**Left-hand clutch lever, sold as a spare**

**Who needs it and why**
- Owners and repair shops of pit bikes, dirt bikes and quads, whose levers break in falls.
- They buy a lever complete with its handlebar mount and cable adjustment. Their own cable is reused.

**What it must fit**
- Handlebar 22.2 mm in diameter, with a 32 mm grip that stays on while the lever is fitted.
- At most 25 mm of bar length is free beside the grip.
- Cable: barrel nipple 8 mm across and 9 mm long, wire up to 2 mm, sheath ferrule 8 mm.
- The cable is changed by hand, without taking the lever apart.

**What it must do**
- The clutch is open at 16 mm of wire. At least 3 mm more must remain before the lever touches the grip.
- Hand force is at most 100 N against 300 N in the cable.
- If the cable seizes, a full squeeze of 300 N leaves no permanent bend.
- Both hand forces act about 100 mm out from the pivot.
- Free play is set by hand over at least 7 mm, and the setting survives vibration.
- Only the cable's tension returns the lever, so it must never bind.
- The lever ends in a ball at least 16 mm across, as race rules ask.
- Complete mass is at most 180 g.

**Where it lives**
- Outdoors, in rain, mud and washing.
- The part under the hand should be smooth and bright.

**Business**
- 100,000 a year.
- A cheap product: cost counts in every choice, after strength.
- The maker produces small metal vehicle fittings. It doesn't grind fits to size and can't heat treat castings.
- Buyers have ordinary hand tools.

## Design

**What the hand and the cable ask**

Two load cases rule the design. In use, the cable pulls 300 N and the hand may give 100 N. With a seized cable, the hand gives 300 N and every piece between fingers and bar must survive it.

I measure from the pivot: u runs outboard along the cable, v square to it and away from the bar. The fingers act at u = 102 mm. The nipple's distance from the pivot, the short arm, is then bounded on both sides. At 100 N it can be at most 100 × 102 / 300 = 34 mm, before friction. The wire needs 19 mm in all, and with about 50 degrees of swing the arm must be at least 19 / (2 sin 25°) = 22.5 mm.

I take 27 mm. The hand force is 300 × 27 / 102 = 79 N at rest, and falls as the blade swings because the wire's arm shortens. The clutch opens at about 36 degrees, or at 40 with 1.7 mm of free play in the cable. A longer arm would shorten the swing and bring the blade nearer the hand, but cost pull. I favour the light pull and accept a longer reach.

If the cable seizes at rest, a full squeeze puts 300 × 102 / 27 = 1,130 N into it. The pivot carries √(1,130² + 300²) = 1,170 N. If it seizes with the blade near the grip, the wire's arm is only about 22 mm, and the two loads rise to about 1,400 and 1,600 N.

**Getting onto a bar with its grip in place**

A one-piece split ring would have to slide over the bar's end, so the grip would come off. A hinged clamp avoids that but adds a pin. I use two halves, a perch and a cap, with two M6 flange bolts 32 mm apart.

Each seat has the bar's own diameter but stops 0.35 mm short of half round. A 0.7 mm gap therefore remains at each joint, and the bolts grip the bar rather than closing the halves on each other.

The clamp is 20 mm long at the cap and 21 mm at the perch. The squeeze tries to rock it along the bar with about 35 N m. At 5 N m a bolt pulls about 5 / (0.2 × 0.006) = 4.2 kN, so the pair resists with 8.3 kN × 10 mm = 83 N m.

**Where the pivot sits**

The pivot stands 26.85 mm from the bar's centre. The radii of grip and ball add up to 25.5 mm, so the blade ends its pull almost parallel to the bar, after about 50 degrees. That draws 21.6 mm of wire. Off the bar, the tongue's corner stops the swing on the fork's floor at 55 degrees. At rest, the cable holds the blade's flat heel against the perch's nose.

**A blade that doesn't bend**

The blade's solid volume is roughly 23 cm³: about 60 g in aluminium and 180 g in steel, which would use the whole mass allowance. So it is aluminium.

The shank's weakest section is at u = 42. The moment there is 300 × 60 = 18,000 N mm on a section modulus of about 174 mm³, or 104 MPa. An untreated sand or gravity casting yields near 100 MPa, and this maker can't heat treat castings. Pressure die casting is stronger, but the solid 19 mm ball would be porous. I choose a drop forging in 6061, treated to T6, which yields at 240 MPa.

Forging asks for 3 degrees of draft from the swing plane, rounded edges and no forged holes. The tongue's faces and heel carry 1 mm of stock for milling. All cutting follows the heat treatment, then the blade is buffed and chromed.

**A pivot that can be tight without pinching**

A plain bolt through a fork pinches the blade when tightened, and this blade has no spring to free it. I use a shouldered screw. Its 9.9 mm shoulder passes through the upper ear and the 6 mm tongue and seats 1.5 mm deep in the lower ear. The head stays 0.5 mm clear of the upper ear, so the nut clamps only the lower one.

Tapping the lower ear would save the nut, but the ear is 5.35 mm thick at its boss, against the 9 mm I want for M6 in cast aluminium. A bought M6 lock nut does the work.

The shoulder is headed and plated, not ground, so its size varies. The blade's bore is reamed to 10.07 mm to leave room for that and for the chrome. The fork is 6.3 mm wide, which gives the tongue 0.3 mm of side play before plating.

**Letting the cable in and keeping it there**

The nipple sits in an 8.2 mm blind pocket, open on the blade's underside. The wire enters through a 3 mm cross slot, then swings into a 2.5 mm sawn channel. The cross slot leans 15 degrees outboard, away from the metal that the nipple pulls on.

The adjuster, its lock ring and the perch's nose are all slit. Lined up, they admit the wire; turned out of line, they hold it.

The nipple sinks as the blade turns, so the wire leans up to 18 degrees. The adjuster's end has a bell mouth that opens to 24 degrees. With the adjuster 8 mm out, the pulled wire would rub the bottom of the nose's thread, so the slit's floor slopes 14 degrees and clears it by about 0.8 mm.

**Setting play by hand**

A hexagon lock nut would need a spanner. A knurled ring, 15.5 mm across, overhangs the 12.5 mm nose by 1.5 mm on each side and can be turned by the fingers. The adjuster is M8 × 1.25. From its working position it winds out 8 mm and still has 9 mm of thread in the nose.

**Making the rest**

Perch and cap are pressure die cast in A380 aluminium and painted. At 100,000 a year the dies pay, and the shapes come almost finished. Walls have 2 degrees of draft. The perch needs three slides; its threads are tapped, then the fork, stop, slit and pivot are machined in one set-up. The cap draws along its bolts.

The pivot screw is cold headed and thread rolled in 23MnB4, then hardened. Adjuster and ring are turned from free-cutting steel and slit last. All three are zinc plated. Flange bolts and lock nut are bought.

**Order of assembly**

Grease the tongue and slide it into the fork. Insert the pivot screw, tighten the nut to 6 N m and check the swing. Run the ring up the adjuster, screw both into the nose and jam the ring. Add the cap with its bolts finger tight. The buyer takes the cap off, bolts it round the bar at the 5 N m printed on the pack, lays in the cable and sets the play.

**Check against the brief**

- Bar and grip: met; the clamp opens fully and takes 21 mm of bar.
- Fitting with ordinary hand tools: not met; they easily reach 10 N m, at which the cap yields.
- Cable: met; pocket and socket are 8.2 mm, and the narrowest slit is 2.5 mm for a 2 mm wire.
- Wire travel: met; 21.6 mm at the grip against 19. With 1.7 mm of free play, 21.6 − 1.7 − 16 = 3.9 mm remain against 3.
- Hand force: met; 79 N at its highest, about 85 N with friction by estimate.
- Seized cable: the blade's shank has a margin of 2.3. The sharp corner where channel meets pocket is estimated at 170 MPa against 240, and the lower ear, with the cable seized at rest, at 139 against 160. Near the grip the wire's load is about a quarter higher, which puts the corner at 170 × 1,400 / 1,130 = 211 MPa if the wire's new angle adds nothing; that has to be worked out, and the corner rounded if it yields. The pivot's load is about a third higher there, which puts the ear at 139 × 1,600 / 1,170 = 190 MPa, so it yields there: not met. The lower ear must be thickened before release until it holds there too. Its wall is 3.1 mm beside the boss, and a thicker one runs into the blend of the bolt lug, so the two have to be worked out together. To be tested.
- Play adjustment: 8 mm, met. Holding under vibration: to be tested.
- Free return: as drawn, the blade has 0.17 mm of play on the shoulder and 0.3 mm in the fork, before its chrome. Whether any remains at the tightest sizes isn't shown: the tolerances of shoulder, bore, tongue, fork and plating have to be set and summed before release. To be tested in mud.
- Ball: met, 19 mm.
- Mass: met, 160 g as drawn, which leaves 20 g for the thicker lower ear, the deeper cap and its longer bolts.
- Weather and finish: to be tested.
- Price: not costed.

Weak spots I accept:

- The reach is long, about 126 mm from the back of the grip to the blade's front at the fingers, with no reach adjustment. Small hands will notice.
- Pivot play is 0.17 mm as drawn, before the chrome, which can be felt at the ball.
- The nose's slit is 4 mm wide, more than the wire needs.

One I don't accept: the cap's blend beside the bolt seat is estimated at 155 MPa at 5 N m, against a yield of 160; at 10 N m, which ordinary hand tools easily reach, it yields locally, and a cracked cap lets the lever come loose in riding. The printed torque doesn't stop a spanner, so before release the cap must be made deeper under the bolt heads, with longer bolts to match, and both cap and perch be shown to take 10 N m without yielding. Deeper bolt seats alone may not do: they move the blend toward the crown, where the wall is 5.25 mm, against 8 mm at the blend now. The depths of seats and crown have to be worked out together. The model doesn't yet have the thicker lower ear, the deeper cap or its longer bolts.

design.py (build123d, millimetres) builds the pieces and their assembly, and ends with product, the parts list, where each made piece names the folder of its shop programs. Its other words: bodies: what moves as one, the first standing still; joints: a tree, each at 0 in the pose drawn; after: joints that move first; holds_by: the pair that keeps a setting, or hand, or load; stops: copies that meet at the end of a range; order: each copy with the way it comes from, and how far; show: about six seconds of the product at work; stands: false if it is held, hung or bolted down; mounted: what a wall, door or bench holds; comes_out: pulls right out; part_of: the larger machine; yearly: how many are made in a year; spec: the ratings, loads, sizes and flows of such a product.

FILE: design.py
"""Clutch lever for a 22.2 mm handlebar: blade, perch with split clamp, and cable adjuster."""
from math import cos, pi, radians, sin, sqrt, tan

from build123d import *


DRAFT = 2  # of the cast walls
LEAN = tan(radians(DRAFT))

# Clamp. Origin in the middle of its joint: x along the pivot, y outboard along the bar, z toward the nose.
BAR_D = 22.2  # standard 7/8 in handlebar; the seats have no play, so they bear all round and the cap pulls like a strap
NIP = 0.35  # each seat is this much short of half round, so a gap stays when the bar is gripped
RING_D = 32
RING_L = 20  # at the joint
RING_EDGE = 0.8
BOLT_PITCH = 32
LUG_R = 7
LUG_H, CAP_H = 13.5, 12.5
LUG_EDGE, CAP_EDGE = 1.5, 1
LUG_BLEND, CAP_BLEND = 1, 2
SEAM = 0.3  # broken edge of the joint
CLEAR_D = 6.6  # for M6
BOLT_D, BOLT_L, BOLT_LEAD = 6, 25, 1  # M6 x 25, tightened to 5 N m on the bar
BOLT_AF, BOLT_HEAD_H = 8, 5.5
FLANGE_D, FLANGE_H = 11.5, 1.3

# Perch. Its nose is laid out from the pivot: u outboard along the cable, v square to it.
PIVOT_Y, PIVOT_Z = 4, 26.5
CABLE_TILT = 28  # against the bar
CABLE_V = 27  # pivot to cable, the lever's short arm
PERCH_T = 12.5
PERCH_L = 21  # at the parting line
PERCH_EDGE, PERCH_CORNER = 0.8, 1.2
NECK_Z, NECK_BLEND = 16.5, 2
STOP_U, NOSE_U, NOSE_V = -7.5, -26.5, 33.5
STEP_U, STEP_V, STEP_R = -16.5, 8.5, 2.5  # the step's inside corner is rounder, to bear the sheath's thrust
NOTCH_V = 15
EAR_U, EAR_V, EAR_R = 11.2, 1.7, 8  # the corner that is rounded about the pivot
BOSS_X = 8.5  # the lower boss is like the upper
BOSS = [(0, 0, 0), (BOSS_X, 0, 0), (BOSS_X, 6.7, 0.6), (6.6, 6.9, 0.8), (5.6, 7.6, 0), (0, 7.6, 0)]  # its half section: x, r, radius
FORK_W = 6.3
FORK_R, FORK_U, FORK_V = 25, 14, 9.5  # radius and centre of the fork's milled floor
HOLLOW_Y, HOLLOW_W, CORE_EDGE = 13, 5.6, 1  # the mouth of the cored hollow behind the fork
HOLLOW = [(HOLLOW_Y, 16.6, 0), (HOLLOW_Y, 41.5, 0), (-12, 40.5, 3), (-25, 35, 1.5),
          (-23, 30, 1.5), (-10, 29.5, 5), (-5.5, 17.3, 2)]  # y, z, radius
NOSE_SLIT = 4  # sawn after tapping
SLIT_V, SLIT_FALL = 21.5, 14  # its floor at the stop, and its slope, which keeps the pulled wire off the thread
FACE_STOCK = 0.5  # milled off the lock ring's seat and the rest stop
STOP_V, STOP_R = 17, 3  # where the milled stop runs out, and its radius

# Pivot
PIVOT_D, PIVOT_PLAY = 10, 0.1  # bore of both ears, and what comes off the screw's shoulder
EYE_D = PIVOT_D + 0.07  # the blade's bore is reamed oversize for the plating, so that it turns freely on the unground shoulder
LEAD_IN = 0.3  # on the shoulder's end and on the mouth of the upper ear
SCREW_D, SCREW_LEAD, SCREW_L = 6, 1, 26  # M6
SCREW_HEAD_D, SCREW_HEAD_H, SCREW_RIM, SCREW_TOP_D = 12.5, 3, 1.5, 8.5
HEAD_GAP = 0.5  # the shoulder seats first, so the fork isn't pinched
SEAT_X, SCREW_HOLE = FORK_W / 2 + 1.5, 6.4  # the shoulder's seat, sunk in the lower ear, and the hole through it
SHOULDER_L = HEAD_GAP + BOSS_X + SEAT_X
CROSS_L, CROSS_W, CROSS_CORE, CROSS_DEEP = 6, 1.1, 1.9, 2.5  # cross recess for a PH2 driver
NUT_AF, NUT_HEX_H, NUT_H = 10, 5.2, 7

# Blade, a solid forging, in (u, v) about the pivot
BLADE_DRAFT = 3  # of the forged walls
BLADE_STOCK = 1  # milled off the heel and both faces of the tongue
CLUTCH_OPEN, AT_GRIP = 40, 50  # degrees that draw 17.7 and 21.6 mm of wire; a 32 mm grip ends the pull
SWING = 55  # to its own stop, which it meets only off the bar
BLADE_T, BLADE_EDGE = 11, 1.5
TONGUE_T, EYE_R, TONGUE_U = 6, 7, 9.3
SHANK_U, SHANK_BACK, SHANK_FRONT = 48, 23.4, 33.6
HEEL, CHIN = (STOP_U - BLADE_STOCK, 17.3), (8.5, 5.2)  # the head's ledge over the tongue runs between these corners
LEDGE_IN = 0.3  # the cutter runs this far inside the forged ledge
HEAD = [  # corners of the flat head: u, v, radius
    (52, SHANK_BACK, 0), (52, SHANK_FRONT, 0), (42, SHANK_FRONT, 16), (25, 38.3, 18), (HEEL[0], 32, 2),
    (*HEEL, 2), (*CHIN, 2), (12, 18.5, 12), (30, SHANK_BACK, 40)]
SHANK = [  # sections: u, v, lean, depth, width, front radius, back radius
    (SHANK_U, (SHANK_BACK + SHANK_FRONT) / 2, 0, SHANK_FRONT - SHANK_BACK, BLADE_T, BLADE_EDGE, BLADE_EDGE),
    (54, 28.7, 3, 9.6, 11.8, 2.8, 1.7),
    (62, 29.5, 7, 9, 12.8, 3.5, 2),
    (74, 31.3, 10, 8.6, 13.8, 3.6, 2.4),
    (88, 33.7, 11, 8.3, 13.7, 3.7, 2.5),
    (102, 36.6, 14, 8.2, 12.9, 3.7, 2.8),
    (114, 39.6, 17, 8.2, 12.1, 3.7, 3),
    (123, 42.5, 22, 8.4, 11, 3.8, 3.4),
    (131, 46.3, 28, 9, 10.6, 4.1, 3.9),
    (137, 50, 32, 10, 11, 4.6, 4.4)]
BALL_U, BALL_V, BALL_D, BALL_BLEND = 140, 54.3, 19, 7
# The corner of the tongue ends the swing on the floor of the fork
TONGUE = [(-EYE_R, -EYE_R, EYE_R), (TONGUE_U, -EYE_R, 2), (TONGUE_U, 18, 0), (-EYE_R, 18, 0)]
NIPPLE_U, NIPPLE_D, NIPPLE_L = 2, 8.2, 9  # pocket for the standard 8 x 9 barrel nipple
SLOT_LEAN, SLOT_R = 15, 1  # the cross slot leans outboard, and its round floor leaves no notch in the bridge
CHANNEL_W = 2.5  # sawn channel for a 2 mm wire
CHANNEL_R, CHANNEL_END = 20, 4  # its floor, and where along the slot that begins; it clears the wire with the blade at the grip
SLIT = 3  # passes a 2 mm wire

# Adjuster and lock ring
ADJ_D, ADJ_LEAD, ADJ_L = 8, 1.25, 22.5  # M8 x 1.25
ADJ_HEAD_D, ADJ_HEAD_L, ADJ_TEETH = 10, 10.5, 30
SOCKET_D, SOCKET_L = 8.2, 7.5  # takes the standard 8 mm ferrule of the cable's sheath
WIRE_D, RELIEF_D, RELIEF_L = 3, 6.2, 2  # wire passage and thread relief
BELL_R, BELL_L = 10, 4  # bell mouth: it opens further than the pulled wire leans, so the wire meets no edge
ADJ_OUT = 5.5  # head to nose, as set
ADJ_TRAVEL = 8  # of use, from there outward: 9 mm stay in the nose
LOCK_D, LOCK_T, LOCK_TEETH = 15.5, 4, 50  # as thick as a thin M8 nut
KNURL_DEEP, BREAK = 0.2, 0.4
ADJ_TURN, LOCK_TURN = 38, 88  # the slits stand out of line, so that the wire stays in

NOSE = Plane((0, PIVOT_Y, PIVOT_Z), x_dir=(0, cos(radians(CABLE_TILT)), sin(radians(CABLE_TILT))), z_dir=(1, 0, 0))
SLOT = Plane(Location((NIPPLE_U, CABLE_V), -SLOT_LEAN))  # in the blade: on the nipple, y along the cross slot
LEDGE = Plane(Plane(CHIN, x_dir=Vector(CHIN) - Vector(HEEL), z_dir=(0, 0, 1)).location * Pos(0, LEDGE_IN))  # in the blade: x along the ledge
BOLT_X = BOLT_PITCH / 2
BELL_D = WIRE_D + 2 * (BELL_R - sqrt(BELL_R ** 2 - BELL_L ** 2))
POINT = tan(radians(31))  # of a 118 degree drill
UP, DOWN = (Align.CENTER, Align.CENTER, Align.MIN), (Align.CENTER, Align.CENTER, Align.MAX)


def yz(u, v):
    """A place on the nose, as seen from the side of the perch."""
    _, y, z = NOSE.from_local_coords((u, v))
    return y, z


def along_cable(u, turn=0):
    """A plane across the cable that faces inboard; its x points to the nose's front edge, or turn degrees past it."""
    across = NOSE.y_dir * cos(radians(turn)) + NOSE.z_dir * sin(radians(turn))
    return Plane(NOSE.from_local_coords((u, CABLE_V)), x_dir=across, z_dir=-NOSE.x_dir)


def outline(corners):
    """A face through corners (x, y, radius)."""
    with BuildSketch(mode=Mode.PRIVATE) as face:
        Polygon(*[c[:2] for c in corners], align=None)
        for x, y, radius in corners:
            if radius:
                fillet(face.vertices().sort_by_distance((x, y))[0], radius)
    return face.sketch


def drafted(sketch, plane, height, angle=DRAFT):
    """A sketch on a parting plane, raised with draft."""
    with BuildPart(mode=Mode.PRIVATE) as prism:
        with BuildSketch(plane):
            add(sketch)
        extrude(amount=height)
        draft(prism.faces().sort_by(Axis(plane.origin, plane.z_dir))[1:-1], plane, angle)
    return prism.part


def seat(side):
    """The room of the handlebar in the perch (side 1) or in the cap (side -1)."""
    with BuildPart(mode=Mode.PRIVATE) as bar:
        with Locations((0, 0, -side * NIP)):
            Cylinder(BAR_D / 2, 2 * RING_L, rotation=(90, 0, 0))
    return bar.part


def perch_side():
    """The perch as seen along the pivot."""
    half = PERCH_L / 2
    stop, end = STOP_U + FACE_STOCK, NOSE_U - FACE_STOCK
    nose = [(stop, NOTCH_V), (stop, NOSE_V), (end, NOSE_V), (end, STEP_V)]
    return outline([(-half, NECK_Z, EAR_R), (-half, -2, 0), (half, -2, 0), (half, NECK_Z, EAR_R), (*yz(EAR_U, EAR_V), EAR_R),
                    *[(*yz(u, v), PERCH_CORNER) for u, v in nose], (*yz(STEP_U, STEP_V), STEP_R)])


def perch_lug():
    """A bolt lug, drafted toward its tip."""
    tip, root = LUG_R * (1 - LEAN), LUG_R + BOLT_X * LEAN
    with BuildPart(mode=Mode.PRIVATE) as lug:
        with BuildSketch():
            add(outline([(0, -root, 0), (BOLT_X + LUG_R, -tip, LUG_R - 0.01), (BOLT_X + LUG_R, tip, LUG_R - 0.01), (0, root, 0)]))
        extrude(amount=LUG_H + 1)
        split(bisect_by=Plane((BOLT_X, 0, LUG_H), z_dir=(LEAN, 0, 1)), keep=Keep.BOTTOM)
        fillet(lug.faces().sort_by(Axis.Z)[-1].edges().filter_by_position(Axis.X, 1, BOLT_PITCH), LUG_EDGE)
    return lug.part


def perch_body():
    """The outside of the perch, with its seat."""
    with BuildPart(mode=Mode.PRIVATE) as perch:
        # Nose, neck and half ring: the side outline within the front outline
        add(drafted(perch_side(), Plane.YZ, RING_D / 2 + 1))
        with BuildSketch(Plane.XZ) as front:
            Circle(RING_D / 2)
            Rectangle(PERCH_T, 2 * (PIVOT_Z + NOSE_V))
            fillet(front.vertices().filter_by_position(Axis.Y, 1, RING_D / 2), NECK_BLEND)
        extrude(amount=2 * RING_L, both=True, mode=Mode.INTERSECT)
        split(bisect_by=Plane.XY)
        rim = perch.edges().filter_by(lambda e: e.bounding_box().min.X > 1 and e.center().Z > 1)
        fillet(rim.filter_by(Axis.Y, reverse=True), PERCH_EDGE)
        # Bolt lug
        add(perch_lug())
        fillet(perch.edges(Select.NEW).filter_by_position(Axis.Z, 0.1, RING_D), LUG_BLEND)
        # Boss on the ear
        with BuildSketch(Plane((0, PIVOT_Y, PIVOT_Z))):
            add(outline(BOSS))
        revolve(axis=Axis(NOSE.origin, NOSE.z_dir))
        mirror(about=Plane.YZ)
        add(seat(1), mode=Mode.SUBTRACT)
        chamfer(perch.edges().filter_by_position(Axis.Z, 0, 0.01), SEAM)
    return perch.part


def perch_hollow():
    """The hollow between and behind the ears, drawn outboard."""
    mouth = Plane((HOLLOW_W / 2, HOLLOW_Y, 0), z_dir=(1, -LEAN, 0))
    with BuildPart(mode=Mode.PRIVATE) as core:
        with BuildSketch(Plane.YZ):
            add(outline(HOLLOW))
        extrude(amount=HOLLOW_W)
        split(bisect_by=mouth, keep=Keep.BOTTOM)
        fillet(core.faces().sort_by(Axis.X)[-1].edges().sort_by(Axis.Y)[:-1], CORE_EDGE)
        mirror(about=Plane.YZ)
    return core.part


def make_perch():
    with BuildPart() as perch:
        add(perch_body())
        add(perch_hollow(), mode=Mode.SUBTRACT)
        # Flat stop for the blade's heel
        with BuildSketch(NOSE):
            with Locations((STOP_U + STOP_R, NOSE_V)):
                SlotCenterToCenter(2 * (NOSE_V - STOP_V), 2 * STOP_R, rotation=90)
        extrude(amount=PERCH_T, both=True, mode=Mode.SUBTRACT)
        # Seat of the lock ring, and M8 for the adjuster
        split(bisect_by=along_cable(NOSE_U), keep=Keep.BOTTOM)
        with Locations(along_cable(NOSE_U)):
            Cylinder(ADJ_D / 2, STOP_U - NOSE_U, align=DOWN, mode=Mode.SUBTRACT)
        # Fork
        with BuildSketch(NOSE):
            with Locations((FORK_U, FORK_V)):
                Circle(FORK_R)
        extrude(amount=FORK_W / 2, both=True, mode=Mode.SUBTRACT)
        # Slit for the wire
        with BuildSketch(NOSE):
            with Locations((STOP_U, SLIT_V)):
                Rectangle(2 * NOSE_V, NOSE_V, rotation=-SLIT_FALL, align=(Align.CENTER, Align.MIN))
        extrude(amount=NOSE_SLIT / 2, both=True, mode=Mode.SUBTRACT)
        # Pivot: bored in line through the upper ear and into the lower
        with Locations(NOSE.offset(-BOSS_X).reverse()):
            CounterBoreHole(SCREW_HOLE / 2, PIVOT_D / 2, BOSS_X + SEAT_X)
            Cone(PIVOT_D / 2, PIVOT_D / 2 + LEAD_IN, LEAD_IN, align=DOWN, mode=Mode.SUBTRACT)
        # M6 for the clamp bolts
        with GridLocations(BOLT_PITCH, 0, 2, 1):
            Cylinder(BOLT_D / 2, LUG_H + 1, align=UP, mode=Mode.SUBTRACT)
    return perch.part


def cap_body():
    """The cap without its bolt holes."""
    down = Plane.XY.reverse()
    with BuildPart(mode=Mode.PRIVATE) as cap:
        with BuildSketch(mode=Mode.PRIVATE) as ends:
            Rectangle(2 * RING_D, RING_L)
        add(drafted(ends.sketch, down, RING_D))
        Cylinder(RING_D / 2, 2 * RING_L, rotation=(90, 0, 90), mode=Mode.INTERSECT)
        fillet(cap.edges().filter_by(GeomType.ELLIPSE), RING_EDGE)
        with BuildSketch(mode=Mode.PRIVATE) as lugs:
            SlotCenterToCenter(BOLT_PITCH, 2 * LUG_R)
        bar = drafted(lugs.sketch, down, CAP_H)
        add(bar.fillet(CAP_EDGE, bar.edges().group_by(Axis.Z)[0]))
        fillet(cap.edges(Select.NEW).filter_by_position(Axis.Z, -RING_D, -0.1), CAP_BLEND)
        add(seat(-1), mode=Mode.SUBTRACT)
        chamfer(cap.edges().filter_by_position(Axis.Z, -0.01, 0.01), SEAM)
    return cap.part


def make_clamp_cap():
    with BuildPart() as cap:
        add(cap_body())
        with GridLocations(BOLT_PITCH, 0, 2, 1):
            Cylinder(CLEAR_D / 2, CAP_H, align=DOWN, mode=Mode.SUBTRACT)
    return cap.part


def shank_section(u, v, lean, depth, width, front, back):
    """A section of the finger blade, drafted both ways from the swing plane."""
    x, y = depth / 2, width / 2
    side = x - y * tan(radians(BLADE_DRAFT))
    face = outline([(x, 0, 0), (side, y, front), (-side, y, back), (-x, 0, 0), (-side, -y, back), (side, -y, front)])
    a = radians(lean)
    return Plane((u, v, 0), x_dir=(-sin(a), cos(a), 0), z_dir=(cos(a), sin(a), 0)) * face.face()


def blade_body():
    """The blade as forged."""
    with BuildPart(mode=Mode.PRIVATE) as head:
        add(drafted(outline(HEAD), Plane.XY, BLADE_T / 2, BLADE_DRAFT))
        fillet(head.faces().sort_by(Axis.Z)[-1].edges(), BLADE_EDGE)
        split(bisect_by=Plane.YZ.offset(SHANK_U), keep=Keep.BOTTOM)
        tongue = drafted(outline(TONGUE), Plane.XY, TONGUE_T / 2 + BLADE_STOCK, BLADE_DRAFT)
        add(tongue.fillet(BLADE_STOCK, tongue.edges().group_by(Axis.Z)[-1]))
        mirror(about=Plane.XY)
    with BuildPart(mode=Mode.PRIVATE) as blade:
        loft([shank_section(*row) for row in SHANK])
        with Locations((BALL_U, BALL_V)):
            Sphere(BALL_D / 2)
        fillet(blade.edges(Select.NEW).filter_by(GeomType.BSPLINE), BALL_BLEND)
        add(head.part)
    return blade.part


def make_blade():
    with BuildPart() as blade:
        add(blade_body())
        # Faces of the tongue
        with BuildSketch(LEDGE.offset(TONGUE_T / 2), LEDGE.offset(-TONGUE_T / 2 - BLADE_T)):
            Rectangle(2 * CABLE_V, CABLE_V, align=(Align.CENTER, Align.MAX))
        extrude(amount=BLADE_T, mode=Mode.SUBTRACT)
        # Flat heel, and the reamed pivot
        split(bisect_by=Plane.YZ.offset(STOP_U))
        Cylinder(EYE_D / 2, BLADE_T, mode=Mode.SUBTRACT)
        # Nipple pocket, open to the underside
        with BuildSketch(SLOT.offset(-NIPPLE_L / 2)):
            Circle(NIPPLE_D / 2)
        extrude(amount=BLADE_T, mode=Mode.SUBTRACT)
        # Cross slot that the wire is loaded through
        with BuildSketch(Plane(SLOT.origin, x_dir=SLOT.x_dir, z_dir=-SLOT.y_dir)):
            with Locations((0, -CHANNEL_W / 2)):
                RectangleRounded(SLIT, BLADE_T, SLOT_R, align=(Align.CENTER, Align.MIN))
        extrude(amount=-BLADE_T, mode=Mode.SUBTRACT)
        # Sawn channel in which the wire swings; it ends on the slot's middle
        with BuildSketch(SLOT):
            with Locations((-CHANNEL_R, CHANNEL_END + BLADE_T / 2)):
                SlotCenterToCenter(BLADE_T, 2 * CHANNEL_R, rotation=90)
        extrude(amount=CHANNEL_W / 2, both=True, mode=Mode.SUBTRACT)
    return blade.part


def knurl(d, teeth):
    """The corners of a straight knurl."""
    radii = [d / 2 - KNURL_DEEP, d / 2] * teeth
    return [(r * cos(pi * k / teeth), r * sin(pi * k / teeth)) for k, r in enumerate(radii)]


def make_adjuster():
    """Axis z, head above z = 0, slit toward +x."""
    head, shank, relief, end = ADJ_HEAD_D / 2, ADJ_D / 2, RELIEF_D / 2, ADJ_HEAD_L
    floor = end - SOCKET_L
    with BuildPart() as adjuster:
        with BuildSketch(Plane.XZ):
            with BuildLine():
                wall = Polyline((BELL_D / 2, -ADJ_L), (relief, -ADJ_L), (shank, shank - relief - ADJ_L), (shank, -RELIEF_L), (relief, -RELIEF_L),
                                (relief, 0), (head - BREAK, 0), (head, BREAK), (head, end - BREAK), (head - BREAK, end), (SOCKET_D / 2, end),
                                (SOCKET_D / 2, floor), (WIRE_D / 2, floor - (SOCKET_D - WIRE_D) / 2 * POINT), (WIRE_D / 2, BELL_L - ADJ_L))
                TangentArc(wall @ 1, wall @ 0, tangent=(0, -1))
            make_face()
        revolve(axis=Axis.Z)
        with BuildSketch():
            Polygon(*knurl(ADJ_HEAD_D, ADJ_TEETH), align=None)
        extrude(amount=ADJ_L, both=True, mode=Mode.INTERSECT)
        Box(ADJ_HEAD_D, SLIT, 3 * ADJ_L, align=(Align.MIN, Align.CENTER, Align.CENTER), mode=Mode.SUBTRACT)
    return adjuster.part


def make_lock_ring():
    """Axis z, the face that jams on the nose at z = 0, slit toward +x."""
    with BuildPart() as ring:
        Cylinder(LOCK_D / 2, LOCK_T, align=UP)
        Hole(ADJ_D / 2)
        chamfer(ring.edges().filter_by(GeomType.CIRCLE).group_by(SortBy.RADIUS)[-1], BREAK)
        with BuildSketch():
            Polygon(*knurl(LOCK_D, LOCK_TEETH), align=None)
        extrude(amount=LOCK_T, mode=Mode.INTERSECT)
        Box(LOCK_D, SLIT, 3 * LOCK_T, align=(Align.MIN, Align.CENTER, Align.CENTER), mode=Mode.SUBTRACT)
    return ring.part


def screw_profile(shank_d):
    """Half the section of the pivot screw: (r, z, radius), the head above z = 0."""
    head, shoulder, shank = SCREW_HEAD_D / 2, (PIVOT_D - PIVOT_PLAY) / 2, shank_d / 2
    return [(0, -SCREW_L, 0), (shank - 0.5, -SCREW_L, 0), (shank, 0.8 - SCREW_L, 0), (shank, -SHOULDER_L, 0.2),
            (shoulder, -SHOULDER_L, LEAD_IN), (shoulder, 0, 0.4), (head, 0, 0.4), (head, SCREW_RIM, 0.6), (SCREW_TOP_D / 2, SCREW_HEAD_H, 0.8), (0, SCREW_HEAD_H, 0)]


def cross():
    """The corners of the cross recess."""
    arm = [(CROSS_CORE - CROSS_W / 2, -CROSS_W / 2), (CROSS_L / 2, -CROSS_W / 2), (CROSS_L / 2, CROSS_W / 2), (CROSS_CORE - CROSS_W / 2, CROSS_W / 2)]
    return [(x * c - y * s, x * s + y * c) for c, s in ((1, 0), (0, 1), (-1, 0), (0, -1)) for x, y in arm]


def make_pivot_screw():
    with BuildPart() as screw:
        with BuildSketch(Plane.XZ):
            add(outline(screw_profile(SCREW_D)))
        revolve(axis=Axis.Z)
        with BuildSketch(Plane.XY.offset(SCREW_HEAD_H)):
            Polygon(*cross(), align=None)
        extrude(amount=-CROSS_DEEP, mode=Mode.SUBTRACT)
    return screw.part


def hexagon(af, height):
    """A hexagon on z = 0 with its top corners taken off."""
    with BuildPart(mode=Mode.PRIVATE) as hexa:
        with BuildSketch():
            RegularPolygon(af / 2, 6, major_radius=False)
        extrude(amount=height)
        Cone(0.48 * af + height, 0.48 * af, height, align=UP, mode=Mode.INTERSECT)
    return hexa.part


def make_flange_bolt():
    with BuildPart() as bolt:
        Cylinder(BOLT_D / 2, BOLT_L, align=DOWN)
        chamfer(bolt.edges().sort_by(Axis.Z)[0], 0.6)
        with BuildSketch(Plane.XZ):
            add(outline([(0, 0, 0), (FLANGE_D / 2, 0, 0.3), (FLANGE_D / 2, FLANGE_H - 0.2, 0.3), (0, FLANGE_H + 1, 0)]))
        revolve(axis=Axis.Z)
        add(hexagon(BOLT_AF, BOLT_HEAD_H))
    return bolt.part


def make_lock_nut():
    with BuildPart() as nut:
        add(hexagon(NUT_AF, NUT_HEX_H))
        Cylinder(0.47 * NUT_AF, NUT_H, align=UP)
        chamfer(nut.edges().sort_by(Axis.Z)[-1], 0.7)
        Hole(SCREW_D / 2)
    return nut.part


LIFT = Location((0, 0, CAP_H + BOLT_HEAD_H))  # the bolt heads stand on z = 0

def place(u, v, x=0):
    """A place on the nose, in the product."""
    return list(NOSE.from_local_coords((u, v, x)) + LIFT.position)

if __name__ == "__main__":
    bolt = make_flange_bolt()
    assembly = Compound(children=[
        LIFT * make_perch(),  # Perch-1
        LIFT * make_clamp_cap(),  # Clamp cap-1
        *[LIFT * Location((x, 0, -CAP_H), (180, 0, turn)) * bolt for x, turn in ((-BOLT_X, 10), (BOLT_X, 25))],  # Flange bolt
        LIFT * NOSE.location * make_blade(),  # Blade-1
        LIFT * NOSE.location * Location((0, 0, -BOSS_X - HEAD_GAP), (180, 0, CABLE_TILT)) * make_pivot_screw(),  # Pivot screw-1
        LIFT * NOSE.location * Location((0, 0, BOSS_X)) * make_lock_nut(),  # Lock nut-1
        LIFT * along_cable(NOSE_U - ADJ_OUT, turn=ADJ_TURN).location * make_adjuster(),  # Adjuster-1
        LIFT * along_cable(NOSE_U, turn=LOCK_TURN).location * make_lock_ring(),  # Lock ring-1
    ])


def thread(male, d, pitch, start, end):
    return {"male": male, "d": d, "pitch": pitch, "from": list(start), "to": list(end)}


INBOARD, OUTBOARD = list(-NOSE.x_dir), list(NOSE.x_dir)
BACKED_OFF, WOUND_OUT, OFF_THREAD = (360 * mm / ADJ_LEAD for mm in (ADJ_OUT - LOCK_T, ADJ_TRAVEL, ADJ_L + 1))
HAND = 300  # N, a full squeeze against a locked cable
OLIVE = "#77775f zinc steel"
product = {
    "name": "Clutch lever",
    "yearly": 100000,
    "part_of": "motorcycle",
    "stands": False,
    "mounted": ["Perch-1"],  # perch and cap grip the handlebar together, 0.7 apart; without it they stand drawn shut
    "pieces": {
        "Perch": {"folder": "perch", "material": "aluminium A380", "finish": "#2b2b2d paint", "threads": [
            *[thread(False, BOLT_D, BOLT_LEAD, (x, 0, 0), (x, 0, LUG_H)) for x in (-BOLT_X, BOLT_X)],
            thread(False, ADJ_D, ADJ_LEAD, (0, *yz(NOSE_U, CABLE_V)), (0, *yz(STOP_U, CABLE_V)))]},
        "Clamp cap": {"folder": "clamp_cap", "material": "aluminium A380", "finish": "#2b2b2d paint"},
        "Blade": {"folder": "blade", "material": "aluminium 6061-T6", "finish": "chrome"},
        "Pivot screw": {"folder": "pivot_screw", "material": "bolt steel 23MnB4", "finish": OLIVE,
                        "threads": [thread(True, SCREW_D, SCREW_LEAD, (0, 0, -SHOULDER_L - 2 * SCREW_LEAD), (0, 0, -SCREW_L))]},
        "Adjuster": {"folder": "adjuster", "material": "free-cutting steel 11SMnPb30", "finish": OLIVE,
                     "threads": [thread(True, ADJ_D, ADJ_LEAD, (0, 0, -RELIEF_L), (0, 0, -ADJ_L))]},
        "Lock ring": {"folder": "lock_ring", "material": "free-cutting steel 11SMnPb30", "finish": OLIVE,
                      "threads": [thread(False, ADJ_D, ADJ_LEAD, (0, 0, 0), (0, 0, LOCK_T))]},
        "Flange bolt": {"bought": "small hex flange bolt M6 x 25 (JIS B 1189 type), 8 across flats, class 8.8, olive zinc", "material": "steel, class 8.8",
                        "finish": OLIVE, "grams": 7.5, "threads": [thread(True, BOLT_D, BOLT_LEAD, (0, 0, -2), (0, 0, -BOLT_L))]},
        "Lock nut": {"bought": "ISO7040 M6"},
    },
    "bodies": {"frame": ["Perch-1"], "blade": ["Blade-1"], "adjuster": ["Adjuster-1"], "ring": ["Lock ring-1"]},
    "joints": [
        # No spring of its own: on the machine the clutch cable returns the blade and holds it on its heel; without one it falls to its stop
        {"name": "pull", "type": "hinge", "on": "frame", "moves": "blade", "at": place(0, 0), "axis": [-1, 0, 0], "range": [0, SWING], "holds_by": "posed"},
        {"name": "lock", "type": "screw", "on": "adjuster", "moves": "ring", "at": place(NOSE_U, CABLE_V), "axis": INBOARD, "pitch": ADJ_LEAD,
         "range": [-WOUND_OUT, BACKED_OFF], "after": {"adjust": WOUND_OUT}},
        {"name": "adjust", "type": "screw", "on": "frame", "moves": "adjuster", "at": place(NOSE_U, CABLE_V), "axis": INBOARD, "pitch": ADJ_LEAD,
         "range": [-BACKED_OFF, OFF_THREAD], "after": {"lock": BACKED_OFF}, "comes_out": True, "holds_by": ["Lock ring-1", "Perch-1"]},
    ],
    "stops": [{"joint": "pull", "at": 0, "between": ["Blade-1", "Perch-1"]}, {"joint": "pull", "at": SWING, "between": ["Blade-1", "Perch-1"]},
              {"joint": "lock", "at": -WOUND_OUT, "between": ["Lock ring-1", "Perch-1"]},
              {"joint": "lock", "at": BACKED_OFF, "between": ["Lock ring-1", "Adjuster-1"]},
              {"joint": "adjust", "at": -BACKED_OFF, "between": ["Lock ring-1", "Perch-1"]}],
    "order": [
        {"put": ["Perch-1"]},
        {"put": ["Blade-1"], "from": OUTBOARD, "travel": 25},
        {"put": ["Pivot screw-1"], "from": [-1, 0, 0], "travel": 30},
        {"put": ["Lock nut-1"], "from": [1, 0, 0], "travel": 12},
        {"group": "adjuster", "steps": [{"put": ["Adjuster-1"]}, {"put": ["Lock ring-1"], "from": OUTBOARD, "travel": ADJ_L + 2}]},
        {"put": ["@adjuster"], "from": INBOARD, "travel": ADJ_L},
        {"put": ["Clamp cap-1"], "from": [0, 0, -1], "travel": 15},
        {"put": ["Flange bolt-1", "Flange bolt-2"], "from": [0, 0, -1], "travel": 28},
    ],
    "spec": {"grams": 160, "loads": [{"on": "Blade-1", "newtons": HAND, "at": place(*SHANK[5][:2]), "way": list(-NOSE.y_dir)},
                                     {"on": "Adjuster-1", "newtons": round(HAND * SHANK[5][0] / CABLE_V), "way": OUTBOARD}]},
    "show": [{"move": {"pull": CLUTCH_OPEN}, "seconds": 1}, {"move": {"pull": 0}, "seconds": 0.8},
             {"move": {"lock": 90}, "seconds": 0.5}, {"move": {"adjust": 1080}, "seconds": 1.5}, {"move": {"lock": -1080}, "seconds": 1},
             {"move": {"pull": AT_GRIP}, "seconds": 1}, {"move": {"pull": 0}, "seconds": 0.8}],
}
